**Kick-off: push-together dump truck**

Our toy series needs a mining dump truck: four rolling wheels, a driver's cab and a bed that tips by hand. It is sold as loose pieces to children of eight and up, who build it with their fingers, without tools or glue. Plan for 300,000 kits a year.

**What it must do**
- Bed down, it measures at most 65 mm long, 40 mm wide and 35 mm high, and weighs at most 16 g.
- The loose pieces go into the series box, 72 x 105 x 35 mm inside.
- Building is half the fun, so give the child 7 to 12 pieces. No joint may need more than 40 N. The bodywork must come apart by hand and go together again.
- The bed tips to at least 40 degrees. It stays put at both ends of its travel, also when the truck is picked up by the bed.
- The nose accepts the series' connecting tab, 9 mm wide and 2.1 mm thick, which goes 3 mm in and holds by grip. The standard opening is 9.7 x 2.8 mm.
- Bodywork is green and running gear black, straight from the bag.

**What it must survive**
- A hand pressing on the bed with 20 N in normal play, and a child leaning on bed or roof with 50 N.
- The toy torque test, 0.34 N m, against the end of the tipping travel.
- Falls from a 0.8 m table onto a hard floor, indoors.

**Our side**

We are a plastics moulder with our own toolroom. It can build and maintain tools with up to two side slides each, no more. We have no labour for painting, gluing or pre-assembly; pieces go from press to bag. The aim is 0.45 US dollars a kit, bagged, without tooling. Challenge anything that adds a supplier or a handling step.

## Design

Positions run from the truck's middle (x), rearward from the front axle (y) and up from the floor (z), in mm.

**1. What the loads come to**

- A 50 N lean over the rear axle puts 25 N on each rear wheel. On the roof at y 3.1 it puts 50 x 27.6 / 30.7 / 2 = 22 N on each front wheel.
- The torque test equals 340 / 48.1 = 7 N at the front edge of the roof, measured from the bed's pivot.
- Picked up by its bed, the truck hangs about 9 g from the pivot: 0.09 N x 36 mm at most = 3.2 N mm. The bed must hold itself shut against that.

**2. Smaller than the limit allows**

I settle on 56.4 long, 34.0 wide and 30.45 high, at about 13 g. The same truck stretched to 65 mm with equal walls would weigh 13 x (65 / 56.4)² = 17 g, over the limit. Its two rows of pieces would also need 77 mm of the box's 72.

**3. Nine pieces, one plastic**

The two colours separate a black chassis and four black wheels from a green front body, cab, bed and canopy. The cab could be part of the front body, but then only eight pieces remain and the body's tool needs a second slide for the side window. Separate, it gives the child one more step.

Everything is ABS. Polystyrene is cheaper, but too brittle for snaps and falls. Polypropylene is tougher, but shrinks more, and the grips here are near 0.1 mm. At this volume all pieces are injection moulded and coloured through. Most walls are 1.0 to 1.5 mm, with hidden faces cored out.

**4. Wheels without axles**

Steel rods would run well, but two per kit means 600,000 bought parts a year and a second supplier. The cost aim rules them out. Instead, the chassis carries four split pins.

- The wheel runs on a 4.75 journal in a 5.0 bore. A 3.8 barb passes a 3.3 neck, so each prong closes by 0.25; the slit is 0.9 wide.
- The slit stands upright, so a mould that opens vertically at axle height forms it.
- The slit stops at x 10.9, leaving the root solid. With 25 N at the tread's middle, 3.0 mm further out, the slit section (modulus 7.1 mm³) sees 75 / 7.1 = 11 MPa. ABS yields at about 42.
- End float is 0.4. The tyre clears the deck by 0.5.

**5. Where the bed pivots**

A pivot straight above the rear axle looks natural, but fails. At 45 degrees, the underside 5 mm behind it would drop to z 11.4, where the tyre still stands 12.3 high. So the pivot sits at y 36.0, z 13.6, 5.3 behind the axle.

A loose hinge pin would be one more part to lose. Instead, 2.2 studs on the bed snap 0.75 deep into 2.4 eyes in two springy chassis ears. Bevels on studs and ears guide them in.

**6. Stopping and holding the bed**

- *Stop.* A horn under each side of the bed meets a wall on the rear axle housing, 4.7 to 6.2 below the pivot. The torque test gives 340 / 5.45 = 62 N, or 31 N a side. The stud then bears on its eye with 31 / (2.2 x 0.75) = 19 MPa.
- *Hold.* A tight pivot would need 8 / 1.1 = 7 N of friction for 8 N mm, so at a friction of 0.3 about 24 N of constant squeeze on thin ears, which would creep. Instead, two leaves under the bed ride over two pips on the chassis beam, which lift them by 0.35. At each end they rest partway up the pips' flanks and press the bed against its stop. I estimate 8 N mm, still to be tested.
- *Leaning.* The lowered bed lies on the tanks. A harder press closes a 0.1 gap to the side plates over the rear axle, and a press on the roof closes a 0.2 gap between the bed's shelf and the front body's back wall.

**7. Joints a child can rebuild**

A round peg in a closed round boss grips hard or not at all. These pegs are oval, 3.14 x 2.8, in 3.0 sockets, and the bosses are slit so that they spring. I estimate 15 to 18 N per peg. The cab sits on an oblong post with one cut corner, so it goes on one way round.

The nose socket has four pads. They stand 2.1 apart in front and 2.0 at 3 mm depth, so the tab is gripped towards its tip.

**Moulds**

- Chassis: parted at axle height, two side slides for the eyes and tank panels.
- Front body: one front slide for grille, socket, lamps and bumper.
- Cab: two slides, for the windscreen and the side window.
- Bed and canopy: two halves each, no slides. The bed's 9 degree flare frees its side panels.
- Wheel: parted at mid-tread; one design serves all four corners.
- Cut the press fits steel-safe and bring them in at the first shots.
- Bought parts, cables and hoses: none.

**Building it**

1. Press the cab onto the front body.
2. Press the front body into the chassis.
3. Push on four wheels until they click.
4. Press the canopy onto the bed.
5. Snap the bed into the ears; tip it and let go.

The canopy, front body and cab should pull off again. The bed does not: its studs are square on top, and its own sides cover the ears that would have to be pressed inward by 0.75. The wheels are meant to stay on.

**Check against the brief**

- Size: met; 56.4 x 34.0 x 30.45 of 65 x 40 x 35 mm.
- Mass: met by estimate, 13 of 16 g.
- Box: met in one layer. The rows take 67.2 of 72 mm and 88.7 of 105; the tallest piece, the bed, takes 23.5 of 35.
- Pieces and colours: met; nine pieces, two colours, no paint.
- Push force: to be tested. Estimates are 12 N for a wheel, 22 N for the bed and 30 to 36 N for a two-peg joint. This is the touchiest fit: from 36 N, about 0.015 mm more interference takes a two-peg joint past 40 N, and 0.08 mm less would leave little grip. The bosses must be made springier. The cab's post still needs an estimate.
- Coming apart by hand: missed for the bed, whose square studs lock in ears that fingers cannot reach. That is the price of a bed that stays on in play. Before release for tooling, the upper lip of each eye must be sloped so that a firm pull frees the bed. This must be tried by hand, in falls and with 50 N on the front of the roof, as the bed may then also jump off when the truck is dropped or when a lean ahead of the tanks levers its tail up. The slope's shape has yet to be worked out: a round stud rises only out of an eye that is opened across the stud's full width, and that also takes bearing from the upper rear of the eye, where the torque test already leaves a thin margin. The model still lacks the sloped lips. The pressed joints should release, to be tested.
- Tipping: met; 45 degrees against 40. Holding at both ends: to be tested.
- 20 N and 50 N: to be tested, but sums already speak against 50 N off centre. On the rim above one rear wheel, that wheel takes it all. Its pin sees 21 MPa, half of yield, with less margin against a push fore or aft, across the slit; the notched rear housing, at an estimated 27 MPa in one corner under a centred lean, would reach 54 and yield. That corner must be strengthened. On the roof's front edge, 11.1 ahead of the bed's shelf, 50 N prises at the pegs with 50 x 11.1 / 4.1 = 135 N against some 36 N of grip, and the canopy lifts off. It needs a rest further forward, which the model doesn't have yet.
- Torque test: to be tested. I expect the eyes' lips to dent from about 0.37 N m, a thin margin on an estimate, so this stays open. The studs must reach deeper into the eyes, and the bed's push force be worked out again.
- Falls and tab grip: to be tested. The tab's opening is met: 9.7 x 2.8 at the mouth, 3.6 deep for 3.
- Slides and labour: met; two slides at most, no work after moulding.
- Cost: not costed; plastic, press time and bagging must be summed against 0.45 dollars before tooling starts. One plastic, no bought parts and a single wheel design serve it.

One more trade-off: the bed floor has two openings of about 2.7 x 4.5 mm above the ears. They let the mould form the studs, but fine sand will fall through.

design.py (build123d, millimetres) builds the pieces and their assembly, and ends with product, the parts list, where each made piece names the folder of its shop programs. Its other words: bodies: what moves as one, the first standing still; joins: how the copies of a body hold; joints: a tree, each at 0 in the pose drawn; holds_by: the pair that keeps a setting, or hand, or load; stops: copies that meet at the end of a range; followers: pushed along until they touch; rolls: how it runs on the floor; order: each copy with the way it comes from, and how far; show: about six seconds of the product at work; along: threaded on before the wire is fixed; limbs: a latch, tab or flap that bends as part of its piece; carries: the load of its use; yearly: how many are made in a year; spec: the ratings, loads, sizes and flows of such a product. Part 1 of 2:

FILE: design.py
"""Long Haul mining dump truck: a snap-together kit of nine ABS mouldings.

The body pieces share the truck's datum: x = 0 is the middle, y = 0 the front axle, z = 0 the floor.
The nose points to -y, and +x is the driver's left.
"""

from math import cos, hypot, radians, sin, tan

from build123d import *


# Moulding
WALL = 1.2
CORED_WALL = 1.3  # at the mouth of a pocket whose wall thins with the draft
RIB = 1.0
DRAFT = 1  # degrees, on show faces and deep cores
CORE_DRAFT = 2  # degrees, in pockets
SHUT_DRAFT = 3  # degrees, where the mould's halves shut on each other
RELIEF_DRAFT = 5  # degrees, round shallow panels and grooves
CORNER_R = 0.5  # upright inside corners
ROOT_R = 0.35  # where a wall or boss meets its floor
EDGE = 0.35  # the chamfer on the bodywork
RELIEF = 0.35  # depth of grille cells, windows and panels
GAP = 0.1  # between faces that must not touch
RUNNING_PLAY = 0.25  # across a pin in its bore
REACH = 50  # far enough to pass through the whole truck

# Press fits: an oval peg grips a round socket over its whole length. The boss is slit and springs open instead of
# yielding, so the kit can be pulled apart and rebuilt. A peg pulls out at about 15 N
SOCKET_D, BOSS_D, BOSS_SLIT = 3.0, 5.0, 1.0
GRIP = 0.14  # interference across a peg's root; the draft leaves 0.09 at its tip
PEG_LENGTH, PEG_DRAFT, PEG_POST_D = 3.0, 0.5, 3.3
LEAD_IN = 0.3

# Wheels
WHEEL_D, WHEEL_WIDTH = 14.3, 4.2
WHEELBASE, TRACK = 30.7, 27.8
AXLE_Z = WHEEL_D / 2
WHEEL_TURN = 6
TREAD_CROWN, SHOULDER_R = 0.15, 0.25
TREAD_BAND = 1.1  # the unbroken middle of the tread
NOTCHES, NOTCH_ANGLE, NOTCH_INNER_D = 12, 18, 10.8
NOTCH_DEPTH, NOTCH_SIDE_DEPTH = 0.45, 0.35
DISH_D, DISH_DEPTH, DISH_CHAMFER = 9.4, 0.65, 0.2
HUB_RING_D, COUNTERBORE_D = 4.8, 4.1
BOLTS, BOLT_CIRCLE_D, BOLT_R = 8, 6.7, 0.8
HUB_D, BACK_D, WHEEL_RIBS = 7.2, 9.8, 6
HUB_BORE_D, NECK_BORE_D, NECK_LENGTH, BORE_CONE = 5.0, 3.3, 0.6, 35
END_FLOAT = 0.4
GATE_POST_R, GATE_POST_WIDTH = 4.4, 1.7  # takes the gate, behind the tyre and outside the thrust face

# Split pins: a solid root and a round journal carry the wheel; two tapered prongs close by 0.25 each to let it on
JOURNAL_D, NECK_D = HUB_BORE_D - RUNNING_PLAY, NECK_BORE_D - RUNNING_PLAY
BARB_WIDTH, BARB_FLATS = 3.8, 2.7
BARB_X, SLIT_ROOT_X, PIN_ROOT_R = 15.5, 10.9, 0.3
PIN_TIP_X, PIN_CHAMFER = 16.6, 0.2
PIN_SLIT = 0.9
THRUST_D, THRUST_X = 6.4, (9.0, 10.1)  # the collar on which the hub's end runs
HUB_END, BARB_SEAT = THRUST_X[1] + END_FLOAT / 2 - TRACK / 2, BARB_X - END_FLOAT / 2 - TRACK / 2  # in the wheel, from the middle of its tread
CONE_LENGTH = (HUB_BORE_D - NECK_BORE_D) / 2 / tan(radians(BORE_CONE))

# Chassis; the left side is the mirror of the right
FRAME_TOP, FRAME_HALF = 14.8, 7.0
FRAME_FRONT = -7.8
BODY_PEGS_Y = (-4.5, 4.5)
HOUSING_D, HOUSING_END_X = 6.8, 9.8
HOUSING_KNEE, HOUSING_TOP, HOUSING_FLAT = 8.8, 9.5, 4.2  # its square shoulders and flat top
WELL_HALF, WELL_FLOOR = 1.6, 5.4  # the coring of the front housing
WEB_Y, WEB_TOP = (28.7, 30.1), (12.6, 10.8)  # the cross wall on the cored rear housing; its top at beam and plate
TANK_HALF, TANK_Y, TANK_CORNER = 11.8, (7.7, 14.8), 0.7
TANK_BEVEL = (1.4, 0.75)  # across and up, along its lower edge
TANK_PANEL_Y = (9.4, 13.4)
TANK_PANEL_TOP = 13.6
TANK_PANELS = [(9.6, RELIEF), (11.7, 0.55)]  # foot and depth of each step
BEAM_HALF, BEAM_TOP = 2.8, 14.4
BEAM_RIB_Y, BEAM_END, BEAM_WALL, BEAM_CHAMFER = 22.5, 35.4, 1.5, 0.5
FLANGE_HALF, FLANGE_TOP = 3.2, 8.4
PLATE_THICK, PLATE_FRONT, PLATE_TOE_Z = 1.5, 25.2, 8.5
PLATE_SLOT_Y, PLATE_SLOT_TOP = (26.3, WHEELBASE - HOUSING_D / 2), 10.9
PLATE_STEP, HAUNCH = 0.15, 0.6  # by which the strip ahead of the slot is set back, and the blend onto the housing
PLATE_TOP = 14.85  # a hand on the lowered bed bears here

PIVOT_Y, PIVOT_Z = 36.0, 13.6
TIP_ANGLE = 45
EYE_D, STUD_PLAY = 2.4, 0.2
STUD_D, STUD_REACH, STUD_CHAMFER = EYE_D - STUD_PLAY, 0.75, 0.1  # reach: into the eye, whose wall is square all round
EAR_R, EAR_THICK = 2.65, 1.35
EAR_LEAD_IN, STUD_LEAD_IN = (0.55, 0.9), (0.6, 1.0)  # across and up; together they catch twice the play that the horns leave

# Tipping stop: a horn under each cheek swings into a notch of the rear housing and meets its cross wall.
# It bears the 0.34 N m of the toy torque test, which is 7 N at the visor
HORN_REACH, HORN_FRONT, HORN_TOE = (4.7, 6.2), 33.3, 0.7  # reach: how far below the pivot its foot lies on the wall
HORN_ROOT_R = 1.0
NOTCH_X, HORN_ROOM = 8.75, 0.3  # the notch's outer wall, and the room under the horn
FOOT_LEAD_IN = (0.5, 0.6)  # across and up, inside the feet of horns and leaves

# Brake: two leaves under the bed ride over two pips on the beam. At each end of the travel they stay halfway up
# the pips' flanks, and so press the bed against its stop
LEAF_X, LEAF_WIDTH, LEAF_FOOT, LEAF_EDGE_R = (2.85, 4.15), 3.6, 7.5, 0.25
PIP_ARM = 5.2  # from the pivot
PIP_LIFT, PIP_SLOPE = 0.35, 30  # how far a pip bends its leaf, and the angle of its flank

# Front body
DECK_HALF, DECK_TOP, DECK_REAR = 15.7, 16.2, 9.0
FENDER_FRONT, FENDER_KNEE, ARCH_TOP_Y = -9.8, 12.8, -4.1
BUMPER_HALF, BUMPER_Z = 13.7, (6.0, 9.35)
BUMPER_FRONT, BUMPER_REAR, BUMPER_BOW = -15.3, -8.35, 1.1
FOG_LAMP_D, FOG_LAMP_Z, FOG_LAMP_Y, FOG_LAMP_RISE = 1.4, 7.65, -14.15, 0.25
LAMP_X, LAMP_Z = 11.65, 13.2
BEZEL_D, BEZEL_HEIGHT, BEZEL_CHAMFER = 4.0, 0.6, 0.15
LENS_D, LENS_RISE = 3.3, 0.3
HOOD_HALF, HOOD_FRONT = 8.3, -13.4
HOOD_EAVE, HOOD_CROWN = 18.7, 19.7
GRILLE_WIDTH, GRILLE_Z, GRILLE_CELLS, GRILLE_BAR = 12.2, (9.85, 14.05), (4, 3), 0.35
PORT_WIDTH, PORT_Z, PORT_CHAMFER = 9.7, (14.75, 17.55), 0.2
PORT_DEPTH = 3.6
PORT_PAD_X, PORT_PAD = (1.55, 3.6), 0.15
VENT_WIDTH, VENT_DEPTH, VENT_CORNER_R = 12.0, 0.45, 0.2
VENT_FOOT, VENT_HEAD = (17.9, 18.05), (18.55, 19.0)  # at the ends and in the middle
VENT_BARS, VENT_BAR_PITCH, VENT_BAR, VENT_BAR_HEIGHT = 3, 3.0, 0.6, 0.3
BACK_WALL_HALF, BACK_WALL_FRONT, BACK_WALL_TOP = 14.9, 3.85, 23.8
BULKHEAD_X, BULKHEAD_FRONT = (-6.9, 8.3), -0.3
SILENCER_X, SILENCER_TOP, SILENCER_R = (-14.6, -11.4), 19.0, 1.0
SILENCER_FRONT, SILENCER_BOW = -7.2, 0.6
SILENCER_ROOF = 17.2  # inside
SILENCER_CAP_Y, SILENCER_CAP_TOP = -1.65, 19.15
CLEANER_X, CLEANER_Y = -11.0, 1.9
CLEANER_D, CLEANER_TOP, STACK_D = 5.2, 20.85, 3.6
FLUE = 1.4  # width of the core in the stack

# Cab; heights from the deck, widths from its own middle
CAB_X, CAB_WIDTH, CAB_HEIGHT = 12.0, 6.7, 7.9
CAB_Y = (-6.1, BACK_WALL_FRONT - 0.6)
COWL_Z = (3.1, 4.0)
SCREEN_FOOT_Y, SCREEN_RAKE, SCREEN_WIDTH = -4.8, 10, 5.0
WINDOW_Z = (4.6, 7.1)
SIDE_WINDOW_Y = (-3.6, 1.0)
CAB_PANEL_X, CAB_PANEL_Z = (-2.3, 1.3), (0.6, 2.15)
SEAT_WIDTH, SEAT_Y, SEAT_R = 4.2, (-4.7, 2.0), 0.7  # takes the deck's post
SEAT_KEY = 1.4  # the cut corner that lets the cab on one way round only
POST_HEIGHT, POST_LAND_R, POST_LAND_PITCH = 2.6, 1.0, 1.9
POST_GRIP = (0.12, 0.02)  # interference between the springy flanks, and between the stiff ends

# Bed
BED_HALF, BED_TOP, BED_Y = 16.45, 24.0, (9.1, 41.1)  # at the rim
BED_FLARE, BED_FRONT_RAKE = 9, 4  # degrees
RIM_WIDTH, RIM_FOOT = 2.05, 22.2
PANEL_INSET, RIB_INSET = 0.85, 0.2
BED_BOTTOM, RIB_BOTTOM, BED_CHAMFER = 15.3, 14.95, 0.6
RAMP_Y, RAMP_RISE = 32.5, 0.8
BED_RIBS_Y, BED_RIB_WIDTH = (20.35, 31.25), 2.5
FRONT_POST_Y, REAR_POST_Y = 12.0, 38.1
FLOOR_Z, LIP_Y, LIP_Z = 17.4, 39.0, 17.8
FLOOR_FRONT_Z, HEADBOARD = 16.6, 1.5
FLOOR_SLOT_X, FLOOR_SLOT_REAR = (4.6, 7.25), 37.9
CHEEK_X, CHEEK_Y, CHEEK_FOOT = (7.0, 8.65), (24.3, 38.7), 12.25
SHELF_HALF, SHELF_FRONT = (8.0, 12.5), -1.0  # beside the cab, and where it joins the headboard
CANOPY_PEGS = [(x, 3.1) for x in (-5, 5)]

# Canopy
CANOPY_HALF, CANOPY_Y, CANOPY_TOP = 17.0, (-2.6, 10.4), 30.45
CREASE_Z, SKIRT_TUCK = 25.5, 0.5
SKIRT_Z = (24.4, BED_TOP + GAP)  # front and rear
ROOF_REAR, ROOF_WALL = 8.8, 1.5
BROW = 0.55  # the chamfer round the canopy's front
VISOR_HALF = (15.0, 14.2)  # root and tip
VISOR_FRONT, VISOR_Z, VISOR_CORNER, VISOR_EDGE = -12.1, (24.6, 27.9), 0.5, 0.4
SCOOP_X, SCOOP_FLOOR_X, SCOOP_TIP_X, SCOOP_DEPTH = (3.1, 11.5), (4.15, 10.65), (3.6, 10.8), 1.45
RING_AT, RING_D, RING_DEPTH = (12.25, 0.6), 4.0, 0.45
RING_DISC_D, RING_DISC_DEPTH = 3.2, 0.2
ROOF_NICK_WIDTH, ROOF_NICK_FRONT = 1.4, 7.9  # in the middle of the roof's rear edge

UP, DOWN, REARWARD, FORWARD, LEFT, RIGHT = (0, 0, 1), (0, 0, -1), (0, 1, 0), (0, -1, 0), (1, 0, 0), (-1, 0, 0)
UPSIDE_DOWN = (180, 0, 0)
SIDES = (-1, 1)


# Planes, sketches and features that several pieces use

def lean(height, angle=DRAFT):
    """How far a face at that angle leans over a height."""
    return height * tan(radians(angle))


def across(half, middle=0):
    return middle - half, middle + half


def inside(span, wall):
    return span[0] + wall, span[1] - wall


def both_sides(points):
    """The points of one half, followed by their mirror images."""
    return points + [(-u, v) for u, v in reversed(points)]


def plan(z):
    return Plane.XY.offset(z)


def front(y):
    return Plane.XZ.offset(-y)


def side(x=0):
    return Plane.YZ.offset(x)


def rectangle(plane, u, v, radius=0):
    """A sketch that spans u and v on a plane."""
    with BuildSketch(plane) as sketch:
        with Locations((sum(u) / 2, sum(v) / 2)):
            Rectangle(abs(u[1] - u[0]), abs(v[1] - v[0]))
        if radius:
            fillet(sketch.vertices(), radius)
    return sketch.sketch


def outline(plane, points):
    """A closed sketch through points; a point in a list of its own is the middle of an arc."""
    with BuildSketch(plane) as sketch:
        with BuildLine():
            for before, point, after in zip(points[-1:] + points, points, points[1:] + points[:1]):
                if isinstance(point, list):
                    ThreePointArc(before, point[0], after)
                elif not isinstance(after, list):
                    Line(point, after)
        make_face()
    return sketch.sketch


def block(x, y, z, draft=DRAFT, radius=0):
    """A drafted block that is x by y at z[0] and narrows toward z[1]."""
    shrink = lean(abs(z[1] - z[0]), draft)
    with BuildPart() as part:
        wide = rectangle(plan(z[0]), x, y, radius and radius + shrink)
        narrow = rectangle(plan(z[1]), inside(sorted(x), shrink), inside(sorted(y), shrink), radius)
        loft([wide, narrow], ruled=True)
    return part.part


def pocket(x, y, z, draft=CORE_DRAFT):
    """The room that a core leaves, from its mouth at z[0] to its rounded floor at z[1]."""
    with BuildPart() as part:
        add(block(x, y, z, draft, CORNER_R))
        fillet(part.faces().sort_by(Axis.Z, reverse=z[1] > z[0])[0].edges(), ROOT_R)
    return part.part


def dome(d, rise):
    """A shallow spherical cap on z = 0."""
    with BuildPart() as part:
        with BuildSketch(Plane.XZ):
            with BuildLine():
                Polyline((0, rise), (0, 0), (d / 2, 0))
                RadiusArc((0, rise), (d / 2, 0), (d**2 / 4 + rise**2) / (2 * rise))
            make_face()
        revolve()
    return part.part


def bevel(x, z, lead_in):
    """The wedge that bevels a foot at x and z on its -x side; it is long in y."""
    width, height = lead_in
    with BuildPart() as part:
        extrude(outline(front(0), [(x + 1.5 * width, z - height / 2), (x - width / 2, z + 1.5 * height), (x - width / 2, z - height / 2)]), REACH, dir=REARWARD)
    return part.part


def peg(turn=0):
    """An oval peg along z, with a lead-in. It grips along x, or along y if turned by 90."""
    with BuildPart() as part:
        with BuildSketch():
            SlotOverall(SOCKET_D + GRIP, SOCKET_D - 2 * GAP, rotation=turn)
        extrude(amount=PEG_LENGTH, taper=PEG_DRAFT)
        chamfer(part.faces().sort_by(Axis.Z)[-1].edges(), LEAD_IN)
    return part.part


def boss(height):
    """A drafted boss along z, with a rounded root."""
    r, sag = BOSS_D / 2, ROOT_R * (1 - cos(radians(45)))
    with BuildPart() as part:
        revolve(outline(Plane.XZ, [(0, 0), (r + ROOT_R, 0), [(r + sag, sag)], (r, ROOT_R), (r - lean(height), height), (0, height)]))
    return part.part


def socket(depth, slits):
    """The room for a peg, along z from its mouth: a lead-in, a straight seat, draft beyond it, and slits through the boss at these angles."""
    with BuildPart() as part:
        with BuildSketch():
            Circle(SOCKET_D / 2)
        extrude(amount=PEG_LENGTH)
        extrude(part.faces().sort_by(Axis.Z)[-1], depth - PEG_LENGTH, taper=CORE_DRAFT)
        Cone(SOCKET_D / 2 + LEAD_IN, SOCKET_D / 2 - LEAD_IN, 2 * LEAD_IN, align=(Align.CENTER, Align.CENTER, Align.MIN))
        with Locations(*[Rotation(0, 0, angle) for angle in slits]):
            add(block((0, BOSS_D / 2 + RIB), across(BOSS_SLIT / 2 + lean(depth, PEG_DRAFT)), (0, depth), PEG_DRAFT))
    return part.part


# Wheel

def notch():
    """One notch round the tyre's outer shoulder."""
    face, outside = WHEEL_WIDTH / 2, WHEEL_D / 2 + 1
    floor, flank, inner = WHEEL_D / 2 - NOTCH_DEPTH, face - NOTCH_SIDE_DEPTH, NOTCH_INNER_D / 2
    with BuildPart() as part:
        with BuildSketch(Plane.XZ.rotated((0, 0, -NOTCH_ANGLE / 2))) as section:
            Polygon((inner, face), (inner + lean(NOTCH_SIDE_DEPTH, RELIEF_DRAFT), flank), (floor - lean(flank - TREAD_BAND / 2, CORE_DRAFT), flank),
                    (floor, TREAD_BAND / 2), (outside, TREAD_BAND / 2), (outside, face), align=None)
            fillet(section.vertices().sort_by_distance((floor, flank, 0))[0], SHOULDER_R)
        revolve(revolution_arc=NOTCH_ANGLE)
    return part.part


def make_wheel():
    """Tyre and hub in one; z is its axis, z = 0 the middle of the tread, +z the outside."""
    r, face = WHEEL_D / 2, WHEEL_WIDTH / 2
    dish = face - DISH_DEPTH
    web = dish - WALL
    with BuildPart() as wheel:
        # Tyre, with a crowned tread that draws from its middle
        revolve(outline(Plane.XZ, [(0, -face), (r - TREAD_CROWN, -face), [(r, 0)], (r - TREAD_CROWN, face), (0, face)]))
        fillet(wheel.edges().filter_by(lambda e: abs(e.center().Z) > face / 2), SHOULDER_R)

        # Notches round both shoulders, staggered by half a pitch
        with PolarLocations(0, NOTCHES):
            add(notch(), mode=Mode.SUBTRACT)
        with PolarLocations(0, NOTCHES, 180 / NOTCHES):
            add(notch(), rotation=UPSIDE_DOWN, mode=Mode.SUBTRACT)

        # Dish round the hub ring, with its bolt heads
        ring, rim, slope = HUB_RING_D / 2, DISH_D / 2, lean(DISH_DEPTH, RELIEF_DRAFT)
        revolve(outline(Plane.XZ, [(ring - DISH_CHAMFER / 2, face), (ring, face - DISH_CHAMFER / 2), (ring + slope, dish),
                                   (rim - DISH_CHAMFER - slope, dish), (rim - DISH_CHAMFER, face - DISH_CHAMFER), (rim, face)]), mode=Mode.SUBTRACT)
        with Locations((0, 0, face - BOLT_R - GAP / 2)), PolarLocations(BOLT_CIRCLE_D / 2, BOLTS):
            Sphere(BOLT_R)

        # Bearing tube, and the cored back with its ribs
        hub, back = HUB_D / 2, BACK_D / 2
        with BuildSketch(plan(-face)):
            Circle(hub + ROOT_R)
        extrude(amount=HUB_END + face)
        with BuildSketch(Plane.XZ) as groove:
            slope, past_end = lean(web + face, CORE_DRAFT), HUB_END - GAP
            Polygon((hub + lean(past_end + face, CORE_DRAFT), past_end), (back - lean(past_end + face, CORE_DRAFT), past_end),
                    (back - slope, web), (hub + slope, web), align=None)
            fillet(groove.vertices().group_by(Axis.Y)[-1], ROOT_R)
        revolve(mode=Mode.SUBTRACT)
        with PolarLocations(0, WHEEL_RIBS):
            add(block((hub - ROOT_R, back + ROOT_R), across(RIB / 2), (web, LEAD_IN - face)))

        # Gate post on one of the ribs
        add(block((HUB_BORE_D / 2 + ROOT_R, GATE_POST_R + GATE_POST_WIDTH / 2), across(GATE_POST_WIDTH / 2), (web, HUB_END), radius=ROOT_R))

        # Stepped bore, with a cone that closes the prongs and a counterbore for the barb
        bore, neck, counterbore, throat = HUB_BORE_D / 2, NECK_BORE_D / 2, COUNTERBORE_D / 2, BARB_SEAT - NECK_LENGTH
        revolve(outline(Plane.XZ, [(0, HUB_END), (bore + LEAD_IN, HUB_END), (bore, HUB_END + LEAD_IN), (bore, throat - CONE_LENGTH), (neck, throat),
                                   (neck, BARB_SEAT), (counterbore - lean(face - BARB_SEAT), BARB_SEAT), (counterbore, face), (0, face)]), mode=Mode.SUBTRACT)
    return wheel.part


# Chassis

def split_pin():
    """The snap pin at the left end of an axle: journal, neck and barb, slit into two prongs."""
    throat = BARB_X - END_FLOAT - NECK_LENGTH - GAP
    flat, nose = BARB_FLATS / 2, PIN_TIP_X - PIN_CHAMFER
    with BuildPart() as barb:
        with BuildSketch(side(BARB_X)):
            SlotOverall(BARB_WIDTH, NECK_D)
        extrude(amount=PIN_TIP_X - BARB_X)
        chamfer(barb.faces().sort_by(Axis.X)[-1].edges(), PIN_CHAMFER)
        flats = [(0, -flat), (nose, -flat), (PIN_TIP_X + GAP, GAP + PIN_CHAMFER - flat), (PIN_TIP_X + GAP, flat - PIN_CHAMFER - GAP), (nose, flat), (0, flat)]
        extrude(outline(front(0), flats), BARB_WIDTH, both=True, mode=Mode.INTERSECT)
    with BuildPart() as part:
        root, journal, sag = THRUST_X[1], JOURNAL_D / 2, PIN_ROOT_R * (1 - cos(radians(45)))
        revolve(outline(Plane.XY, [(root, 0), (root, journal + PIN_ROOT_R), [(root + sag, journal + sag)], (root + PIN_ROOT_R, journal),
                                   (throat - CONE_LENGTH, journal), (throat, NECK_D / 2), (BARB_X, NECK_D / 2), (BARB_X, 0)]), Axis.X)
        add(barb.part)
        for way in SIDES:
            add(block((SLIT_ROOT_X, REACH), across(PIN_SLIT / 2), (0, way * JOURNAL_D), -DRAFT, ROOT_R), mode=Mode.SUBTRACT)
        mouth = [(PIN_SLIT / 2 - PIN_CHAMFER, nose - PIN_CHAMFER), (PIN_SLIT / 2 + 2 * PIN_CHAMFER, PIN_TIP_X + PIN_CHAMFER)]
        extrude(outline(plan(0), [(x, y) for y, x in both_sides(mouth)]), JOURNAL_D, both=True, mode=Mode.SUBTRACT)
    return part.part


def axle():
    """An axle housing along x, round below and square-shouldered above, with a thrust collar and a pin at each end."""
    r, knee = HOUSING_D / 2, HOUSING_KNEE - AXLE_Z
    section = both_sides([(r, 0), (r - lean(knee), knee), (HOUSING_FLAT / 2, HOUSING_TOP - AXLE_Z)]) + [[(0, -r)]]
    with BuildPart() as part:
        extrude(outline(side(), section), HOUSING_END_X, dir=LEFT)
        with BuildSketch(side(THRUST_X[0])):
            Circle(THRUST_D / 2)
        extrude(amount=THRUST_X[1] - THRUST_X[0])
        add(split_pin())
        mirror(about=Plane.YZ)
    return part.part


def tanks():
    """The cross box behind the front wheels, with a stepped panel in each end."""
    (y0, y1), (under, up) = TANK_Y, TANK_BEVEL
    with BuildPart() as part:
        shape = both_sides([(TANK_HALF - TANK_CORNER, y0), (TANK_HALF, y0 + TANK_CORNER), (TANK_HALF, y1)])
        extrude(outline(plan(AXLE_Z), shape), FRAME_TOP - AXLE_Z, dir=UP, taper=DRAFT)
        section = both_sides([(TANK_HALF - under, AXLE_Z), (TANK_HALF, AXLE_Z + up), (TANK_HALF, FRAME_TOP)])
        extrude(outline(front(0), section), REACH, both=True, mode=Mode.INTERSECT)
        for way in SIDES:
            for foot, depth in TANK_PANELS:
                extrude(rectangle(side(way * TANK_HALF), TANK_PANEL_Y, (foot, TANK_PANEL_TOP)), depth, dir=(-way, 0, 0), mode=Mode.SUBTRACT)
    return part.part


def plate_face(z):
    """The x of the left side plate's outer face at a height."""
    return FRAME_HALF - lean(z - AXLE_Z)


def plate_slot():
    """The room of the slot in a side plate and under its toe, as a profile seen from the side."""
    slot_front, slot_rear = PLATE_SLOT_Y
    ahead, draw = PLATE_FRONT - WALL, lean(PLATE_SLOT_TOP - AXLE_Z)
    return [(slot_rear, AXLE_Z), (slot_rear - draw, PLATE_SLOT_TOP), (slot_front, PLATE_SLOT_TOP), (slot_front - lean(PLATE_SLOT_TOP - PLATE_TOE_Z), PLATE_TOE_Z),
            (ahead, PLATE_TOE_Z), (ahead - lean(PLATE_TOE_Z - AXLE_Z, SHUT_DRAFT), AXLE_Z)]


def side_plate():
    """The left plate on the rear axle, with the ear that takes the bed's stud."""
    lead_across, lead_down = EAR_LEAD_IN
    top, inner = PIVOT_Z + EAR_R, FRAME_HALF - PLATE_THICK
    with BuildPart() as part:
        with BuildSketch(side()):
            Polygon((PLATE_FRONT, PLATE_TOP), (PLATE_FRONT, AXLE_Z), (PIVOT_Y + EAR_R + lean(PIVOT_Z - AXLE_Z), AXLE_Z), (PIVOT_Y + EAR_R, PIVOT_Z),
                    (PIVOT_Y, PLATE_TOP), align=None)
            with Locations((PIVOT_Y, PIVOT_Z)):
                Circle(EAR_R)
                Circle(EYE_D / 2, mode=Mode.SUBTRACT)
        extrude(amount=FRAME_HALF)
        add(block((inner, FRAME_HALF), (PLATE_FRONT, REACH), (AXLE_Z, top + 1)), mode=Mode.INTERSECT)

        # The slot, and the strip ahead of it, which is set back
        extrude(outline(side(), plate_slot()), REACH, dir=LEFT, mode=Mode.SUBTRACT)
        add(block((FRAME_HALF - PLATE_STEP, REACH), (0, PLATE_SLOT_Y[0]), (AXLE_Z, top), -DRAFT), mode=Mode.SUBTRACT)

        # A small haunch between the plate and the housing's top
        haunch = [(inner + WALL / 2, HOUSING_TOP), (FRAME_HALF + HAUNCH, HOUSING_TOP), (inner + WALL / 2, HOUSING_TOP + HAUNCH + PLATE_THICK - WALL / 2)]
        add(extrude(outline(front(0), haunch), REACH, dir=REARWARD, mode=Mode.PRIVATE) & block(across(REACH), WEB_Y, (AXLE_Z, FRAME_TOP)))

        # The ear is thinner than the plate, and has a lead-in on top
        add(block((0, FRAME_HALF - EAR_THICK), (WEB_Y[1], REACH), (AXLE_Z, top + 1), -DRAFT), mode=Mode.SUBTRACT)
        lead_in = [(plate_face(top) - lead_across, top), (plate_face(top) + lead_across, top - 2 * lead_down), (REACH, top)]
        extrude(outline(front(PIVOT_Y), lead_in), EAR_R, both=True, mode=Mode.SUBTRACT)
    return part.part


def horn_notch():
    """The room in the rear housing's left end through which a stop horn swings. It is open to the rear."""
    wall, rear = WEB_Y[1], WHEELBASE + HOUSING_D / 2 + WALL
    radius = hypot(PIVOT_Y - wall, HORN_REACH[1]) + HORN_ROOM
    low = PIVOT_Z - radius
    with BuildPart() as part:
        add(block((FRAME_HALF, NOTCH_X + lean(AXLE_Z - low, SHUT_DRAFT)), (wall, rear), (AXLE_Z, low), SHUT_DRAFT))
        with BuildSketch(side()):
            with Locations((PIVOT_Y, PIVOT_Z)):
                Circle(radius)
        extrude(amount=HOUSING_END_X, mode=Mode.INTERSECT)
        add(block((FRAME_HALF, NOTCH_X + lean(AXLE_Z - low, SHUT_DRAFT)), (wall, rear), (AXLE_Z, FRAME_TOP), -DRAFT))
    return part.part


def trough(x, shelf, rear):
    """A room behind the rear housing's cross wall, x wide at the axle. Its floor follows the housing's outside, then runs back as a shelf."""
    r, depth = HOUSING_D / 2 - CORED_WALL, HOUSING_D / 2
    section = [(WHEELBASE - r, AXLE_Z), [(WHEELBASE, AXLE_Z - r)], (WHEELBASE + r, AXLE_Z)]
    section += [(WHEELBASE + r + lean(shelf - AXLE_Z), shelf)] if shelf > AXLE_Z else []
    with BuildPart() as part:
        extrude(outline(side(), section + [(REACH, shelf), (REACH, FRAME_TOP), (WHEELBASE - r, FRAME_TOP)]), REACH, both=True)
        add(block(inside(x, lean(depth)), inside((WEB_Y[1], rear), lean(depth)), (AXLE_Z - depth, FRAME_TOP), -DRAFT, CORNER_R), mode=Mode.INTERSECT)
    return part.part


def leaf_face(z):
    """The x of the left leaf's inner face at a height."""
    return LEAF_X[0] + lean(BED_BOTTOM + RAMP_RISE - z)


def pip():
    """The left pip: a blunt cone on the beam's side, drawn down to the parting."""
    y, z = PIVOT_Y - PIP_ARM * sin(radians(TIP_ANGLE / 2)), PIVOT_Z - PIP_ARM * cos(radians(TIP_ANGLE / 2))
    root, crest = BEAM_HALF - GAP, leaf_face(z) + PIP_LIFT
    radius = GAP + (crest - root) / tan(radians(PIP_SLOPE))
    with BuildPart() as part:
        with Locations(Plane((root, y, z), z_dir=LEFT)):
            Cone(radius, GAP, crest - root, align=(Align.CENTER, Align.CENTER, Align.MIN))
        extrude(outline(plan(z), [(root, y - radius), (crest, y - GAP), (crest, y + GAP), (root, y + radius)]), z - AXLE_Z, dir=DOWN)
    return part.part


def make_chassis():
    """Frame, tanks and both axles in one tub, cored from above."""
    floor = AXLE_Z + WALL
    inner, beam_inner = FRAME_HALF - CORED_WALL, BEAM_HALF - CORED_WALL
    between_plates = across(FRAME_HALF - PLATE_THICK / 2)
    with BuildPart() as chassis:
        # Axles; between the side plates the rear housing is a half round
        with Locations((0, 0, AXLE_Z), (0, WHEELBASE, AXLE_Z)):
            add(axle())
        add(block(between_plates, (PLATE_FRONT, REACH), (AXLE_Z, FRAME_TOP)), mode=Mode.SUBTRACT)

        # Front box, tanks, and the beam with its flange
        add(block(across(FRAME_HALF), (FRAME_FRONT, TANK_Y[0] + WALL), (AXLE_Z, FRAME_TOP), radius=CORNER_R))
        add(tanks())
        beam_front = TANK_Y[1] - WALL
        with BuildPart() as beam:
            add(block(across(BEAM_HALF), (beam_front, BEAM_END), (AXLE_Z, BEAM_TOP)))
            chamfer(beam.faces().sort_by(Axis.Z)[-1].edges().filter_by(Axis.Y), BEAM_CHAMFER)  # leads the brake's leaves on
        flange = [(FLANGE_HALF, AXLE_Z), (FLANGE_HALF - lean(FLANGE_TOP - AXLE_Z), FLANGE_TOP - EDGE - GAP), (FLANGE_HALF - EDGE - GAP, FLANGE_TOP)]
        extrude(outline(front(beam_front), both_sides(flange)), sum(WEB_Y) / 2 - beam_front, dir=REARWARD)

        # The rear housing's cross wall, which rises toward the beam, and the troughs that core it
        web = [(between_plates[1], AXLE_Z), (between_plates[1], WEB_TOP[1]), (BEAM_HALF - WALL / 2, WEB_TOP[0])]
        with BuildPart():
            extrude(outline(front(0), both_sides(web)), REACH, dir=REARWARD)
            add(block(across(REACH), WEB_Y, (AXLE_Z, FRAME_TOP)), mode=Mode.INTERSECT)
        add(trough(across(BEAM_HALF - BEAM_WALL), floor, BEAM_END - BEAM_WALL), mode=Mode.SUBTRACT)

        # On each side a trough, and a notch for the stop horn that lets the ear bend; then the side plate and the brake's pip
        for left in (trough((BEAM_HALF, FRAME_HALF - EAR_THICK), AXLE_Z, REACH), horn_notch()):
            add([left, left.mirror(Plane.YZ)], mode=Mode.SUBTRACT)
        for left in (side_plate(), pip()):
            add([left, left.mirror(Plane.YZ)])

        # Coring of box, tanks and beam
        tank_y, tank_end = inside(TANK_Y, CORED_WALL), TANK_HALF - WALL - TANK_PANELS[-1][1]
        pockets = [(across(inner), (FRAME_FRONT + CORED_WALL, TANK_Y[0]), (FRAME_TOP, floor)),
                   (across(beam_inner), tank_y, (FRAME_TOP, floor)),
                   (across(beam_inner), (TANK_Y[1], BEAM_RIB_Y - RIB / 2), (BEAM_TOP, floor)),
                   (across(beam_inner), (BEAM_RIB_Y + RIB / 2, WEB_Y[0]), (BEAM_TOP, floor))]
        pockets += [((way * (beam_inner + RIB), way * tank_end), tank_y, (FRAME_TOP, floor)) for way in SIDES]

        # Wells that core the front housing
        pockets += [(across(inner), across(WELL_HALF), (FRAME_TOP, WELL_FLOOR))]
        pockets += [((way * (FRAME_HALF + GAP), way * NOTCH_X), across(WELL_HALF), (HOUSING_TOP, WELL_FLOOR)) for way in SIDES]
        for room in pockets:
            add(pocket(*room), mode=Mode.SUBTRACT)

        # Bosses for the front body's pegs. They join the end walls and are slit toward the axle; low ribs tie them to the sides
        add(block(across(WALL / 2), (BODY_PEGS_Y[1], TANK_Y[0] + WALL / 2), (floor, FRAME_TOP)))
        for y in BODY_PEGS_Y:
            add(block(across(inner + WALL / 2), across(WALL / 2, y), (floor, floor + 2 * RIB)))
            with Locations((0, y, floor)):
                add(boss(FRAME_TOP - floor))
            with Locations((0, y, FRAME_TOP)):
                add(socket(FRAME_TOP - floor, [90 if y > 0 else -90]), rotation=UPSIDE_DOWN, mode=Mode.SUBTRACT)
    return chassis.part


# Front body

def deck():
    """The deck and the two fender plates that hang from its front edge."""
    plate_rear = FENDER_FRONT + WALL
    section = [(BUMPER_HALF - EDGE, BUMPER_Z[1] - 2 * EDGE), (DECK_HALF - lean(DECK_TOP - FENDER_KNEE), FENDER_KNEE), (DECK_HALF, DECK_TOP)]
    arch = [(plate_rear - lean(FRAME_TOP), 0), (plate_rear, FRAME_TOP), (DECK_REAR - EDGE, FRAME_TOP), (DECK_REAR, FRAME_TOP + EDGE), (DECK_REAR, 0)]
    with BuildPart() as part:
        extrude(outline(front(FENDER_FRONT), both_sides(section)), DECK_REAR - FENDER_FRONT, dir=REARWARD)
        front_edges = part.faces().sort_by(Axis.Y)[0].edges().sort_by(Axis.Z)[1:-1]
        chamfer(front_edges + part.faces().sort_by(Axis.Z)[-1].edges(), EDGE)
        extrude(outline(side(), arch), REACH, both=True, mode=Mode.SUBTRACT)
    return part.part


def bumper():
    """The bowed bumper, and the gussets that tie its ends to the deck. Sides and top also draw toward the nose."""
    foot, top = BUMPER_Z
    joint, corner = FENDER_FRONT + EDGE, BUMPER_FRONT + BUMPER_BOW
    half, reach = BUMPER_HALF + lean(FRAME_TOP - top), BUMPER_FRONT - 1
    flank = [(half - lean(joint - reach), reach), (half - lean(joint), 0)]
    bow = [(BUMPER_HALF - EDGE - GAP, corner), (BUMPER_HALF + EDGE, corner + 2 * EDGE + GAP), (BUMPER_HALF + EDGE, 0)]
    profile = [(reach, foot), (BUMPER_REAR - lean(top - foot), foot), (BUMPER_REAR, top), (ARCH_TOP_Y, FRAME_TOP), (joint, FRAME_TOP),
               (joint, top + lean(joint - HOOD_FRONT) / 2), (reach, top - lean(HOOD_FRONT - reach + (joint - HOOD_FRONT) / 2))]
    with BuildPart() as part:
        extrude(outline(plan(FRAME_TOP), both_sides(flank)), FRAME_TOP - foot, dir=DOWN, taper=DRAFT)
        extrude(outline(plan(0), both_sides(bow) + [[(0, BUMPER_FRONT)]]), REACH, dir=UP, mode=Mode.INTERSECT)
        extrude(outline(side(), profile), REACH, both=True, mode=Mode.INTERSECT)
        chamfer(part.edges().filter_by(lambda e: abs(e.center().Z - top) < EDGE and e.center().Y < joint - EDGE), EDGE)
        chamfer(part.faces().sort_by(Axis.Z)[0].edges(), EDGE / 2)
    return part.part


def hood():
    """The crowned engine hood; it narrows toward the nose and toward the top."""
    foot, rear = BUMPER_Z[1] - EDGE, BACK_WALL_FRONT + EDGE
    widest = HOOD_HALF + lean(FENDER_FRONT - HOOD_FRONT)
    with BuildPart() as part:
        extrude(outline(plan(foot), both_sides([(HOOD_HALF - lean(1), HOOD_FRONT - 1), (HOOD_HALF + lean(rear - HOOD_FRONT), rear)])), HOOD_CROWN + 1 - foot, dir=UP, taper=DRAFT)
        crown = both_sides([(widest + EDGE, HOOD_EAVE - GAP), (widest + EDGE, 0)]) + [[(0, HOOD_CROWN)]]
        extrude(outline(front(HOOD_FRONT), crown), REACH, dir=REARWARD, mode=Mode.INTERSECT)
        chamfer(part.edges().filter_by(lambda e: e.center().Z > foot + 1 and e.center().Y < 0), EDGE)
    return part.part


def silencers():
    """Two rounded housings on the right deck. The inner one runs into the hood; the outer one has a square rear cap."""
    x0, x1 = SILENCER_X
    foot, corner, rear = DECK_TOP - EDGE, SILENCER_FRONT + SILENCER_BOW, BACK_WALL_FRONT + EDGE
    ends = [(x0, rear), (x0, corner), [((x0 + x1) / 2, SILENCER_FRONT)], (x1, corner), [((x1 - HOOD_HALF) / 2, SILENCER_FRONT + GAP)],
            (BULKHEAD_X[0] + EDGE, SILENCER_FRONT + GAP), (0, SILENCER_FRONT + GAP), (0, rear)]
    with BuildPart() as cap:
        add(block((x0 - GAP / 2, x1), (SILENCER_CAP_Y, rear), (foot, SILENCER_CAP_TOP)))
        chamfer(cap.edges().group_by(Axis.Z)[-1].sort_by(Axis.X)[0], EDGE * 2 / 3)
    with BuildPart() as part:
        for x in ((x0, x1 + GAP), (x1 - GAP, BULKHEAD_X[0] + SILENCER_R)):
            extrude(rectangle(front(rear), x, (FRAME_TOP, SILENCER_TOP), SILENCER_R), REACH, dir=FORWARD)
        extrude(outline(plan(foot), ends), SILENCER_TOP - FRAME_TOP, dir=UP, taper=DRAFT, mode=Mode.INTERSECT)
        add(cap.part)
    return part.part


def air_cleaner():
    """A drum with a narrower stack; both run back into the wall."""
    foot, rear = SILENCER_TOP - SILENCER_R, BACK_WALL_FRONT + 2 * EDGE
    with BuildPart() as part:
        for d, top in ((CLEANER_D, CLEANER_TOP), (STACK_D, BACK_WALL_TOP)):
            x0, x1 = across(d / 2, CLEANER_X)
            extrude(outline(plan(foot), [(x0, rear), (x0, CLEANER_Y), [(CLEANER_X, CLEANER_Y - d / 2)], (x1, CLEANER_Y), (x1, rear)]), top - foot, dir=UP, taper=DRAFT)
            chamfer(part.faces().sort_by(Axis.Z)[-1].edges().sort_by(Axis.Y)[:-1], EDGE / 2)
    return part.part


def upright(x, y):
    """A wall on the deck, with chamfered front corners."""
    (x0, x1), (y0, y1), foot = x, y, DECK_TOP - EDGE
    with BuildPart() as part:
        extrude(outline(plan(foot), [(x0, y1), (x0, y0 + EDGE), (x0 + EDGE, y0), (x1 - EDGE, y0), (x1, y0 + EDGE), (x1, y1)]), BACK_WALL_TOP - foot, dir=UP, taper=DRAFT)
    return part.part


def headlight():
    """A domed lens in a chamfered bezel, along z."""
    rim = BEZEL_D / 2
    neck = rim - lean(BEZEL_HEIGHT, RELIEF_DRAFT)
    with BuildPart() as part:
        revolve(outline(Plane.XZ, [(0, 0), (rim, 0), (neck, BEZEL_HEIGHT - BEZEL_CHAMFER), (neck - BEZEL_CHAMFER, BEZEL_HEIGHT), (0, BEZEL_HEIGHT)]))
        with Locations((0, 0, BEZEL_HEIGHT)):
            add(dome(LENS_D, LENS_RISE))
    return part.part


def port():
    """The room in the front socket, less its four gripping pads."""
    rise, end = PORT_CHAMFER + PORT_PAD, HOOD_FRONT + PORT_DEPTH
    with BuildPart() as part:
        extrude(rectangle(front(HOOD_FRONT), across(PORT_WIDTH / 2), PORT_Z), PORT_CHAMFER, dir=REARWARD, taper=45)
        extrude(part.faces().sort_by(Axis.Y)[-1], PORT_DEPTH - PORT_CHAMFER, dir=REARWARD, taper=DRAFT)
        for z, way in zip(PORT_Z, (1, -1)):
            pad = [(HOOD_FRONT, z), (HOOD_FRONT + lean(rise, 40), z + way * rise), (end, z + way * (rise + lean(PORT_DEPTH))), (end, z)]
            for x in (PORT_PAD_X[0], -PORT_PAD_X[1]):
                extrude(outline(side(x), pad), PORT_PAD_X[1] - PORT_PAD_X[0], dir=LEFT, mode=Mode.SUBTRACT)
    return part.part


def cab_seat(plane, x, play=0):
    """The oblong of the cab's seat about x, less play all round, with its inner front corner cut as a key."""
    (x0, x1), (y0, y1) = across(SEAT_WIDTH / 2 - play, x), inside(SEAT_Y, play)
    key = SEAT_KEY - play * tan(radians(45 / 2))
    with BuildSketch(plane) as sketch:
        Polygon((x0 + key, y0), (x1, y0), (x1, y1), (x0, y1), (x0, y0 + key), align=None)
        fillet(sketch.vertices(), SEAT_R)
    return sketch.sketch


def cab_post():
    """The post that keys the cab. Round lands run up its whole height and grip between the cab's walls."""
    (x0, x1), (y0, y1) = across((SEAT_WIDTH + POST_GRIP[0]) / 2 - POST_LAND_R, CAB_X), inside(SEAT_Y, POST_LAND_R - POST_GRIP[1] / 2)
    lands = [(x, y) for x in (x0, x1) for y in across(POST_LAND_PITCH / 2, sum(SEAT_Y) / 2)] + [(CAB_X + SEAT_KEY / 4, y) for y in (y0, y1)]
    with BuildPart() as land:
        Cone(POST_LAND_R, POST_LAND_R - lean(POST_HEIGHT, PEG_DRAFT), POST_HEIGHT, align=(Align.CENTER, Align.CENTER, Align.MIN))
        chamfer(land.faces().sort_by(Axis.Z)[-1].edges(), LEAD_IN + 2 * GAP)
    with BuildPart() as part:
        extrude(cab_seat(plan(DECK_TOP), CAB_X, GAP), POST_HEIGHT, dir=UP)
        chamfer(part.faces().sort_by(Axis.Z)[-1].edges(), LEAD_IN)
        with Locations(*[(x, y, DECK_TOP) for x, y in lands]):
            add(land.part)
    return part.part


def make_front_body():
    """Deck, fenders, bumper, hood, air cleaner and back wall in one shell, cored from below."""
    with BuildPart() as body:
        add([deck(), bumper(), hood(), silencers(), air_cleaner()])
        add(upright(across(BACK_WALL_HALF), (BACK_WALL_FRONT, DECK_REAR - EDGE)))
        add(upright(BULKHEAD_X, (BULKHEAD_FRONT, BACK_WALL_FRONT + WALL)))
        add(cab_post())

        # Grille
        columns, rows = GRILLE_CELLS
        pitch = (GRILLE_WIDTH + GRILLE_BAR) / columns, (GRILLE_Z[1] - GRILLE_Z[0] + GRILLE_BAR) / rows
        with BuildSketch(front(HOOD_FRONT)):
            with Locations((0, sum(GRILLE_Z) / 2)), GridLocations(*pitch, columns, rows):
                Rectangle(pitch[0] - GRILLE_BAR, pitch[1] - GRILLE_BAR)
        extrude(amount=-RELIEF, taper=RELIEF_DRAFT, mode=Mode.SUBTRACT)

        # Socket, and the curved vent with its bars above it
        add(port(), mode=Mode.SUBTRACT)
        x0, x1 = across(VENT_WIDTH / 2)
        vent = [(x0, VENT_FOOT[0]), [(0, VENT_FOOT[1])], (x1, VENT_FOOT[0]), (x1, VENT_HEAD[0]), [(0, VENT_HEAD[1])], (x0, VENT_HEAD[0])]
        with BuildPart(mode=Mode.SUBTRACT) as slot:
            extrude(outline(front(HOOD_FRONT), vent), VENT_DEPTH, dir=REARWARD)
            fillet(slot.edges().filter_by(Axis.Y), VENT_CORNER_R)
        with BuildSketch(front(HOOD_FRONT + VENT_DEPTH)):
            with Locations((0, (VENT_FOOT[0] + VENT_HEAD[1]) / 2)), GridLocations(VENT_BAR_PITCH, 0, VENT_BARS, 1):
                Rectangle(VENT_BAR, VENT_HEAD[1] - VENT_FOOT[0] + 2 * GAP)
        extrude(amount=VENT_BAR_HEIGHT, taper=RELIEF_DRAFT)

        # Headlights, and the domed lamps sunk in the bumper
        for x in across(LAMP_X):
            with Locations(Plane((x, FENDER_FRONT, LAMP_Z), z_dir=FORWARD)):
                add(headlight())
            with Locations(Plane((x, FOG_LAMP_Y, FOG_LAMP_Z), z_dir=FORWARD)):
                Cone(FOG_LAMP_D / 2, FOG_LAMP_D / 2 + lean(BUMPER_BOW, RELIEF_DRAFT), BUMPER_BOW, align=(Align.CENTER, Align.CENTER, Align.MIN), mode=Mode.SUBTRACT)
                add(dome(FOG_LAMP_D - GAP, FOG_LAMP_RISE))

        # Coring of the bumper and behind the fenders
        foot, end, inner = BUMPER_Z[0], BUMPER_HALF - CORED_WALL, HOOD_HALF - WALL
        nose = BUMPER_FRONT + CORED_WALL
        shape = both_sides([(end, nose + BUMPER_BOW + RELIEF), (end, FENDER_FRONT - GAP)]) + [[(0, nose)]]
        extrude(outline(plan(foot), shape), BUMPER_Z[1] - CORED_WALL - foot, dir=UP, taper=CORE_DRAFT, mode=Mode.SUBTRACT)
        add(block(across(end), (FENDER_FRONT + WALL, REACH), (foot, FRAME_TOP), radius=CORNER_R), mode=Mode.SUBTRACT)

        # Coring of the nose, which rises on both sides of the socket
        behind_grille = HOOD_FRONT + WALL + RELIEF
        add(pocket(across(inner), (behind_grille, 0), (foot, PORT_Z[0] - RIB), DRAFT), mode=Mode.SUBTRACT)
        for way in SIDES:
            x = (way * (PORT_WIDTH / 2 - PORT_CHAMFER + RIB), way * inner)
            add(pocket(x, (behind_grille + 2 * CORNER_R, ARCH_TOP_Y - 2 * WALL), (foot, HOOD_EAVE - WALL), DRAFT), mode=Mode.SUBTRACT)

        # Coring above the deck; the walls left between the pockets carry the pegs
        ceiling, (front_peg, rear_peg) = BACK_WALL_TOP - WALL, BODY_PEGS_Y
        wall_front, wall_rear = across(WALL / 2, rear_peg)
        under_hood = hood().translate((0, 0, -CORED_WALL))
        for y in ((HOOD_FRONT + PORT_DEPTH + CORED_WALL + GAP, front_peg - RIB / 2), (front_peg + RIB / 2, BULKHEAD_FRONT)):
            add(pocket(across(inner), y, (FRAME_TOP, HOOD_CROWN)) & under_hood, mode=Mode.SUBTRACT)
        pockets = [(inside(BULKHEAD_X, WALL), (BULKHEAD_FRONT + WALL, wall_front), (FRAME_TOP, ceiling), DRAFT),
                   (across(BACK_WALL_HALF - WALL), (wall_rear, DECK_REAR - EDGE - WALL), (FRAME_TOP, ceiling), DRAFT),
                   (across(FLUE / 2, CLEANER_X), (CLEANER_Y - FLUE / 2, wall_front - 2 * ROOT_R), (SILENCER_ROOF, ceiling), DRAFT),
                   (across(SEAT_WIDTH / 2 - WALL, CAB_X), (SEAT_Y[0] + SEAT_KEY, SEAT_Y[1] - WALL), (FRAME_TOP, DECK_TOP + POST_HEIGHT - WALL))]
        for room in pockets:
            add(pocket(*room), mode=Mode.SUBTRACT)

        # Coring of the silencers, whose front corner stays clear of the gusset
        outer, tip = SILENCER_X[0] + WALL, SILENCER_FRONT + SILENCER_BOW + WALL
        with BuildPart(mode=Mode.SUBTRACT) as room:
            shape = [(outer, wall_front), (outer, SILENCER_CAP_Y), (SILENCER_X[1], tip), (-HOOD_HALF, tip), (-HOOD_HALF, wall_front)]
            extrude(outline(plan(FRAME_TOP), shape), SILENCER_ROOF - FRAME_TOP, dir=UP, taper=CORE_DRAFT)
            fillet(room.edges().filter_by(lambda e: e.center().Z > FRAME_TOP + GAP), ROOT_R)

        # Two pegs into the chassis, each on a drafted post
        for y, root in ((front_peg, HOOD_CROWN - WALL / 2), (rear_peg, ceiling + WALL / 2)):
            with Locations((0, y, FRAME_TOP)):
                Cone(PEG_POST_D / 2, PEG_POST_D / 2 + lean(root - FRAME_TOP), root - FRAME_TOP, align=(Align.CENTER, Align.CENTER, Align.MIN))
                add(peg(), rotation=UPSIDE_DOWN)
    return body.part

# Cab

def make_cab():
    """The driver's cab; z = 0 is the deck, x = 0 the middle of its width."""
    (y0, y1), (cowl, sill) = CAB_Y, COWL_Z
    half, brow = CAB_WIDTH / 2, SCREEN_FOOT_Y - lean(CAB_HEIGHT - sill, SCREEN_RAKE)
    with BuildPart() as cab:
        extrude(outline(side(), [(y0, 0), (y1, 0), (y1 - lean(CAB_HEIGHT), CAB_HEIGHT), (brow, CAB_HEIGHT), (SCREEN_FOOT_Y, sill), (y0, cowl)]), half, both=True)
        extrude(outline(front(0), both_sides([(half, 0), (half - lean(CAB_HEIGHT), CAB_HEIGHT)])), REACH, both=True, mode=Mode.INTERSECT)
        chamfer(cab.edges().filter_by(lambda e: abs(e.center().X) > half / 2 and e.center().Z > GAP and e.center().Y < 0), EDGE)

        # Windscreen and front panel
        glass = [(SCREEN_FOOT_Y + RELIEF - lean(z - sill, SCREEN_RAKE), z) for z in WINDOW_Z]
        foot, head = inside(WINDOW_Z, -lean(SCREEN_FOOT_Y - y0, RELIEF_DRAFT))
        extrude(outline(side(), [(y0, foot), *glass, (y0, head)]), SCREEN_WIDTH / 2, both=True, mode=Mode.SUBTRACT)
        extrude(rectangle(front(y0), CAB_PANEL_X, CAB_PANEL_Z), RELIEF / 2, dir=REARWARD, taper=45, mode=Mode.SUBTRACT)

        # Side window
        extrude(rectangle(side(half), SIDE_WINDOW_Y, WINDOW_Z), RELIEF + GAP / 2, dir=RIGHT, taper=RELIEF_DRAFT, mode=Mode.SUBTRACT)

        # Seat for the deck's post, with a lead-in, and the coring above it
        seat = POST_HEIGHT + GAP
        extrude(cab_seat(plan(0), 0), seat, dir=UP, mode=Mode.SUBTRACT)
        chamfer(cab.faces().sort_by(Axis.Z)[0].inner_wires()[0].edges(), LEAD_IN)
        add(pocket(across(SEAT_WIDTH / 2 - GAP), (SCREEN_FOOT_Y + RELIEF + RIB, SEAT_Y[1] - GAP), (seat, CAB_HEIGHT - WALL), DRAFT), mode=Mode.SUBTRACT)
    return cab.part


# Bed

def bed_half(z, inset=0):
    """Half the bed's width at a height, on a face that lies inset inside the rim."""
    return BED_HALF - inset - lean(BED_TOP - z, BED_FLARE)


def bed_hull(inset, bottom):
    """The bed's flared outside at one depth of its relief; the underside ramps up toward the tail."""
    sections = []
    for y, z in ((BED_Y[0], bottom), (RAMP_Y, bottom), (BED_Y[1], bottom + RAMP_RISE)):
        knee = z + BED_CHAMFER
        flank = [(bed_half(knee, inset) - BED_CHAMFER, z), (bed_half(knee, inset), knee), (bed_half(BED_TOP, inset), BED_TOP)]
        sections.append(outline(front(y), both_sides(flank)))
    with BuildPart() as part:
        loft(sections, ruled=True)
    return part.part


def bed_ends():
    """The slice between the bed's raked front and rear faces."""
    y0, y1 = BED_Y
    with BuildPart() as part:
        extrude(outline(side(), [(y0, BED_TOP), (y0 + lean(BED_TOP, BED_FRONT_RAKE), 0), (y1 - lean(BED_TOP, SHUT_DRAFT), 0), (y1, BED_TOP)]), REACH, both=True)
    return part.part


def load_room():
    """The bed's inside, with a chamfer along the rim and a lip at the floor's rear edge."""
    head, under_rim = BED_Y[0] + HEADBOARD, BED_TOP - EDGE
    walls = [(bed_half(z, RIM_WIDTH), z) for z in (BED_BOTTOM, under_rim)] + [(bed_half(BED_TOP, RIM_WIDTH) + EDGE, BED_TOP)]
    floor = [(head, BED_TOP), (head + lean(BED_TOP - FLOOR_FRONT_Z, BED_FRONT_RAKE), FLOOR_FRONT_Z), (RAMP_Y, FLOOR_FRONT_Z),
             (LIP_Y - EDGE / 2, FLOOR_Z), (LIP_Y, LIP_Z), (REACH, LIP_Z), (REACH, BED_TOP)]
    with BuildPart() as part:
        extrude(outline(front(0), both_sides(walls)), REACH, dir=REARWARD)
        extrude(outline(side(), floor), REACH, both=True, mode=Mode.INTERSECT)
        fillet(part.edges().filter_by(lambda e: e.center().Z < BED_TOP - 1 and e.center().Y < RAMP_Y - 1), ROOT_R)
    return part.part


def floor_slots():
    """Two slots in the floor. The chassis ears stand in them, and the mould reaches the studs through them."""
    (x0, x1), draw = FLOOR_SLOT_X, lean(FLOOR_Z - PIVOT_Z, SHUT_DRAFT)
    y = (PIVOT_Y - EAR_R + EDGE, FLOOR_SLOT_REAR - draw / 2)
    return [block((way * (x0 + draw), way * (x1 - draw)), y, (PIVOT_Z, LIP_Z), -SHUT_DRAFT) for way in SIDES]


def cheek():
    """The left hinge cheek with its stop horn, whose sloping foot stands upright on the cross wall when the bed is fully tipped."""
    c, s, top = cos(radians(TIP_ANGLE)), sin(radians(TIP_ANGLE)), BED_BOTTOM + RAMP_RISE
    foot = []
    for down in HORN_REACH:
        ahead = PIVOT_Y - WEB_Y[1] + lean(PIVOT_Z - down - AXLE_Z)
        foot.append((PIVOT_Y - ahead * c + down * s, PIVOT_Z - ahead * s - down * c))
    heel, toe = foot
    profile = [(0, top), (0, CHEEK_FOOT), (HORN_FRONT, CHEEK_FOOT), heel, toe, (toe[0] + HORN_TOE, toe[1]),
               (CHEEK_Y[1] - EDGE, CHEEK_FOOT), (REACH, CHEEK_FOOT), (REACH, top)]
    with BuildPart() as part:
        add(block(CHEEK_X, CHEEK_Y, (top, 0)))
        extrude(outline(side(), profile), REACH, dir=LEFT, mode=Mode.INTERSECT)
        fillet(part.edges().filter_by(Axis.X).sort_by_distance((sum(CHEEK_X) / 2, HORN_FRONT, CHEEK_FOOT))[0], HORN_ROOT_R)
        add(bevel(CHEEK_X[0] + lean(top - toe[1]), toe[1], FOOT_LEAD_IN), mode=Mode.SUBTRACT)
    return part.part


def pivot_stud():
    """The left pivot stud. Its underside is bevelled to ride over the ear; its top and rear stay square."""
    tip = plate_face(PIVOT_Z) - STUD_REACH
    with BuildPart() as part:
        with BuildSketch(side(tip)):
            with Locations((PIVOT_Y, PIVOT_Z)):
                Circle(STUD_D / 2)
        extrude(amount=sum(CHEEK_X) / 2 - tip)
        chamfer(part.faces().sort_by(Axis.X)[0].edges(), STUD_CHAMFER)
        add(bevel(tip, PIVOT_Z - STUD_D / 2, STUD_LEAD_IN), mode=Mode.SUBTRACT)
    return part.part


def brake_leaf():
    """The left brake leaf, with a bevel inside its foot that leads it onto the beam."""
    with BuildPart() as part:
        add(block(LEAF_X, across(LEAF_WIDTH / 2 + lean(BED_BOTTOM - LEAF_FOOT), PIVOT_Y), (BED_BOTTOM + RAMP_RISE, LEAF_FOOT), radius=LEAF_EDGE_R))
        add(bevel(leaf_face(LEAF_FOOT), LEAF_FOOT, FOOT_LEAD_IN), mode=Mode.SUBTRACT)
    return part.part


def at_leaf_root(edge):
    """Whether an edge lies where a brake leaf meets the floor."""
    x, y, z = edge.center()
    return LEAF_X[0] - GAP < abs(x) < LEAF_X[1] + GAP and abs(y - PIVOT_Y) < LEAF_WIDTH / 2 + EDGE and BED_BOTTOM < z < BED_BOTTOM + RAMP_RISE


def make_bed():
    """The dump bed, open at the rear, with hinge cheeks below and a shelf for the canopy in front."""
    with BuildPart() as bed:
        # Panels, then the ribs and rear posts, then the rim with the front posts
        add(bed_hull(PANEL_INSET, BED_BOTTOM))
        for y in [across(BED_RIB_WIDTH / 2, y) for y in BED_RIBS_Y] + [(REAR_POST_Y, REACH)]:
            add(bed_hull(RIB_INSET, RIB_BOTTOM) & block(across(REACH), y, (BED_TOP, 0)))
        with BuildPart():
            add(bed_hull(0, FRAME_TOP))
            frame = [(0, BED_TOP), (0, FRAME_TOP), (FRONT_POST_Y - lean(RIM_FOOT - FRAME_TOP), FRAME_TOP), (FRONT_POST_Y, RIM_FOOT), (REACH, RIM_FOOT), (REACH, BED_TOP)]
            extrude(outline(side(), frame), REACH, both=True, mode=Mode.INTERSECT)
        add(bed_ends(), mode=Mode.INTERSECT)
        add(load_room(), mode=Mode.SUBTRACT)

        # Hinge cheeks
        add([cheek(), cheek().mirror(Plane.YZ)])
        add(floor_slots(), mode=Mode.SUBTRACT)

        # Pivot studs and brake leaves
        for left in (pivot_stud(), brake_leaf()):
            add([left, left.mirror(Plane.YZ)])
        fillet(bed.edges().filter_by(at_leaf_root), ROOT_R)

        # Shelf and pegs for the canopy; the shelf widens behind the cab to spread a push on the visor
        narrow, wide = SHELF_HALF
        with BuildSketch(plan(BED_TOP)) as shelf:
            Polygon(*both_sides([(narrow, SHELF_FRONT), (narrow, BACK_WALL_FRONT), (wide, BACK_WALL_FRONT + wide - narrow), (wide, BED_Y[0] + HEADBOARD)]), align=None)
            fillet(shelf.vertices(), CORNER_R)
        extrude(amount=CREASE_Z - BED_TOP, taper=CORE_DRAFT)
        with Locations(*[(x, y, CREASE_Z) for x, y in CANOPY_PEGS]):
            add(peg(90))
    return bed.part


# Canopy

def visor():
    """The visor, with two sloping scoops between three ribs."""
    (root, tip), (z0, z1), wall = VISOR_HALF, VISOR_Z, CANOPY_Y[0]
    shape = both_sides([(tip - VISOR_CORNER, VISOR_FRONT), (tip, VISOR_FRONT + VISOR_CORNER), (root, wall + RIB)])
    with BuildPart() as part:
        extrude(outline(plan(CREASE_Z), shape), z1 - CREASE_Z, dir=UP, taper=DRAFT)
        extrude(outline(plan(CREASE_Z), shape), CREASE_Z - z0, dir=DOWN, taper=DRAFT)
        faces = part.faces().sort_by(Axis.Z)
        chamfer(faces[0].edges() + faces[-1].edges(), VISOR_EDGE)
        inward, outward = (top - low for top, low in zip(SCOOP_X, SCOOP_FLOOR_X))
        for way in SIDES:
            sections = []
            for y, (a, b), z in ((wall + GAP, SCOOP_FLOOR_X, z1 - SCOOP_DEPTH), (VISOR_FRONT + VISOR_CORNER, SCOOP_TIP_X, z1)):
                sections.append(outline(front(y), [(way * a, z), (way * b, z), (way * (b + outward), z + SCOOP_DEPTH), (way * (a + inward), z + SCOOP_DEPTH)]))
            loft(sections, ruled=True, mode=Mode.SUBTRACT)
    return part.part
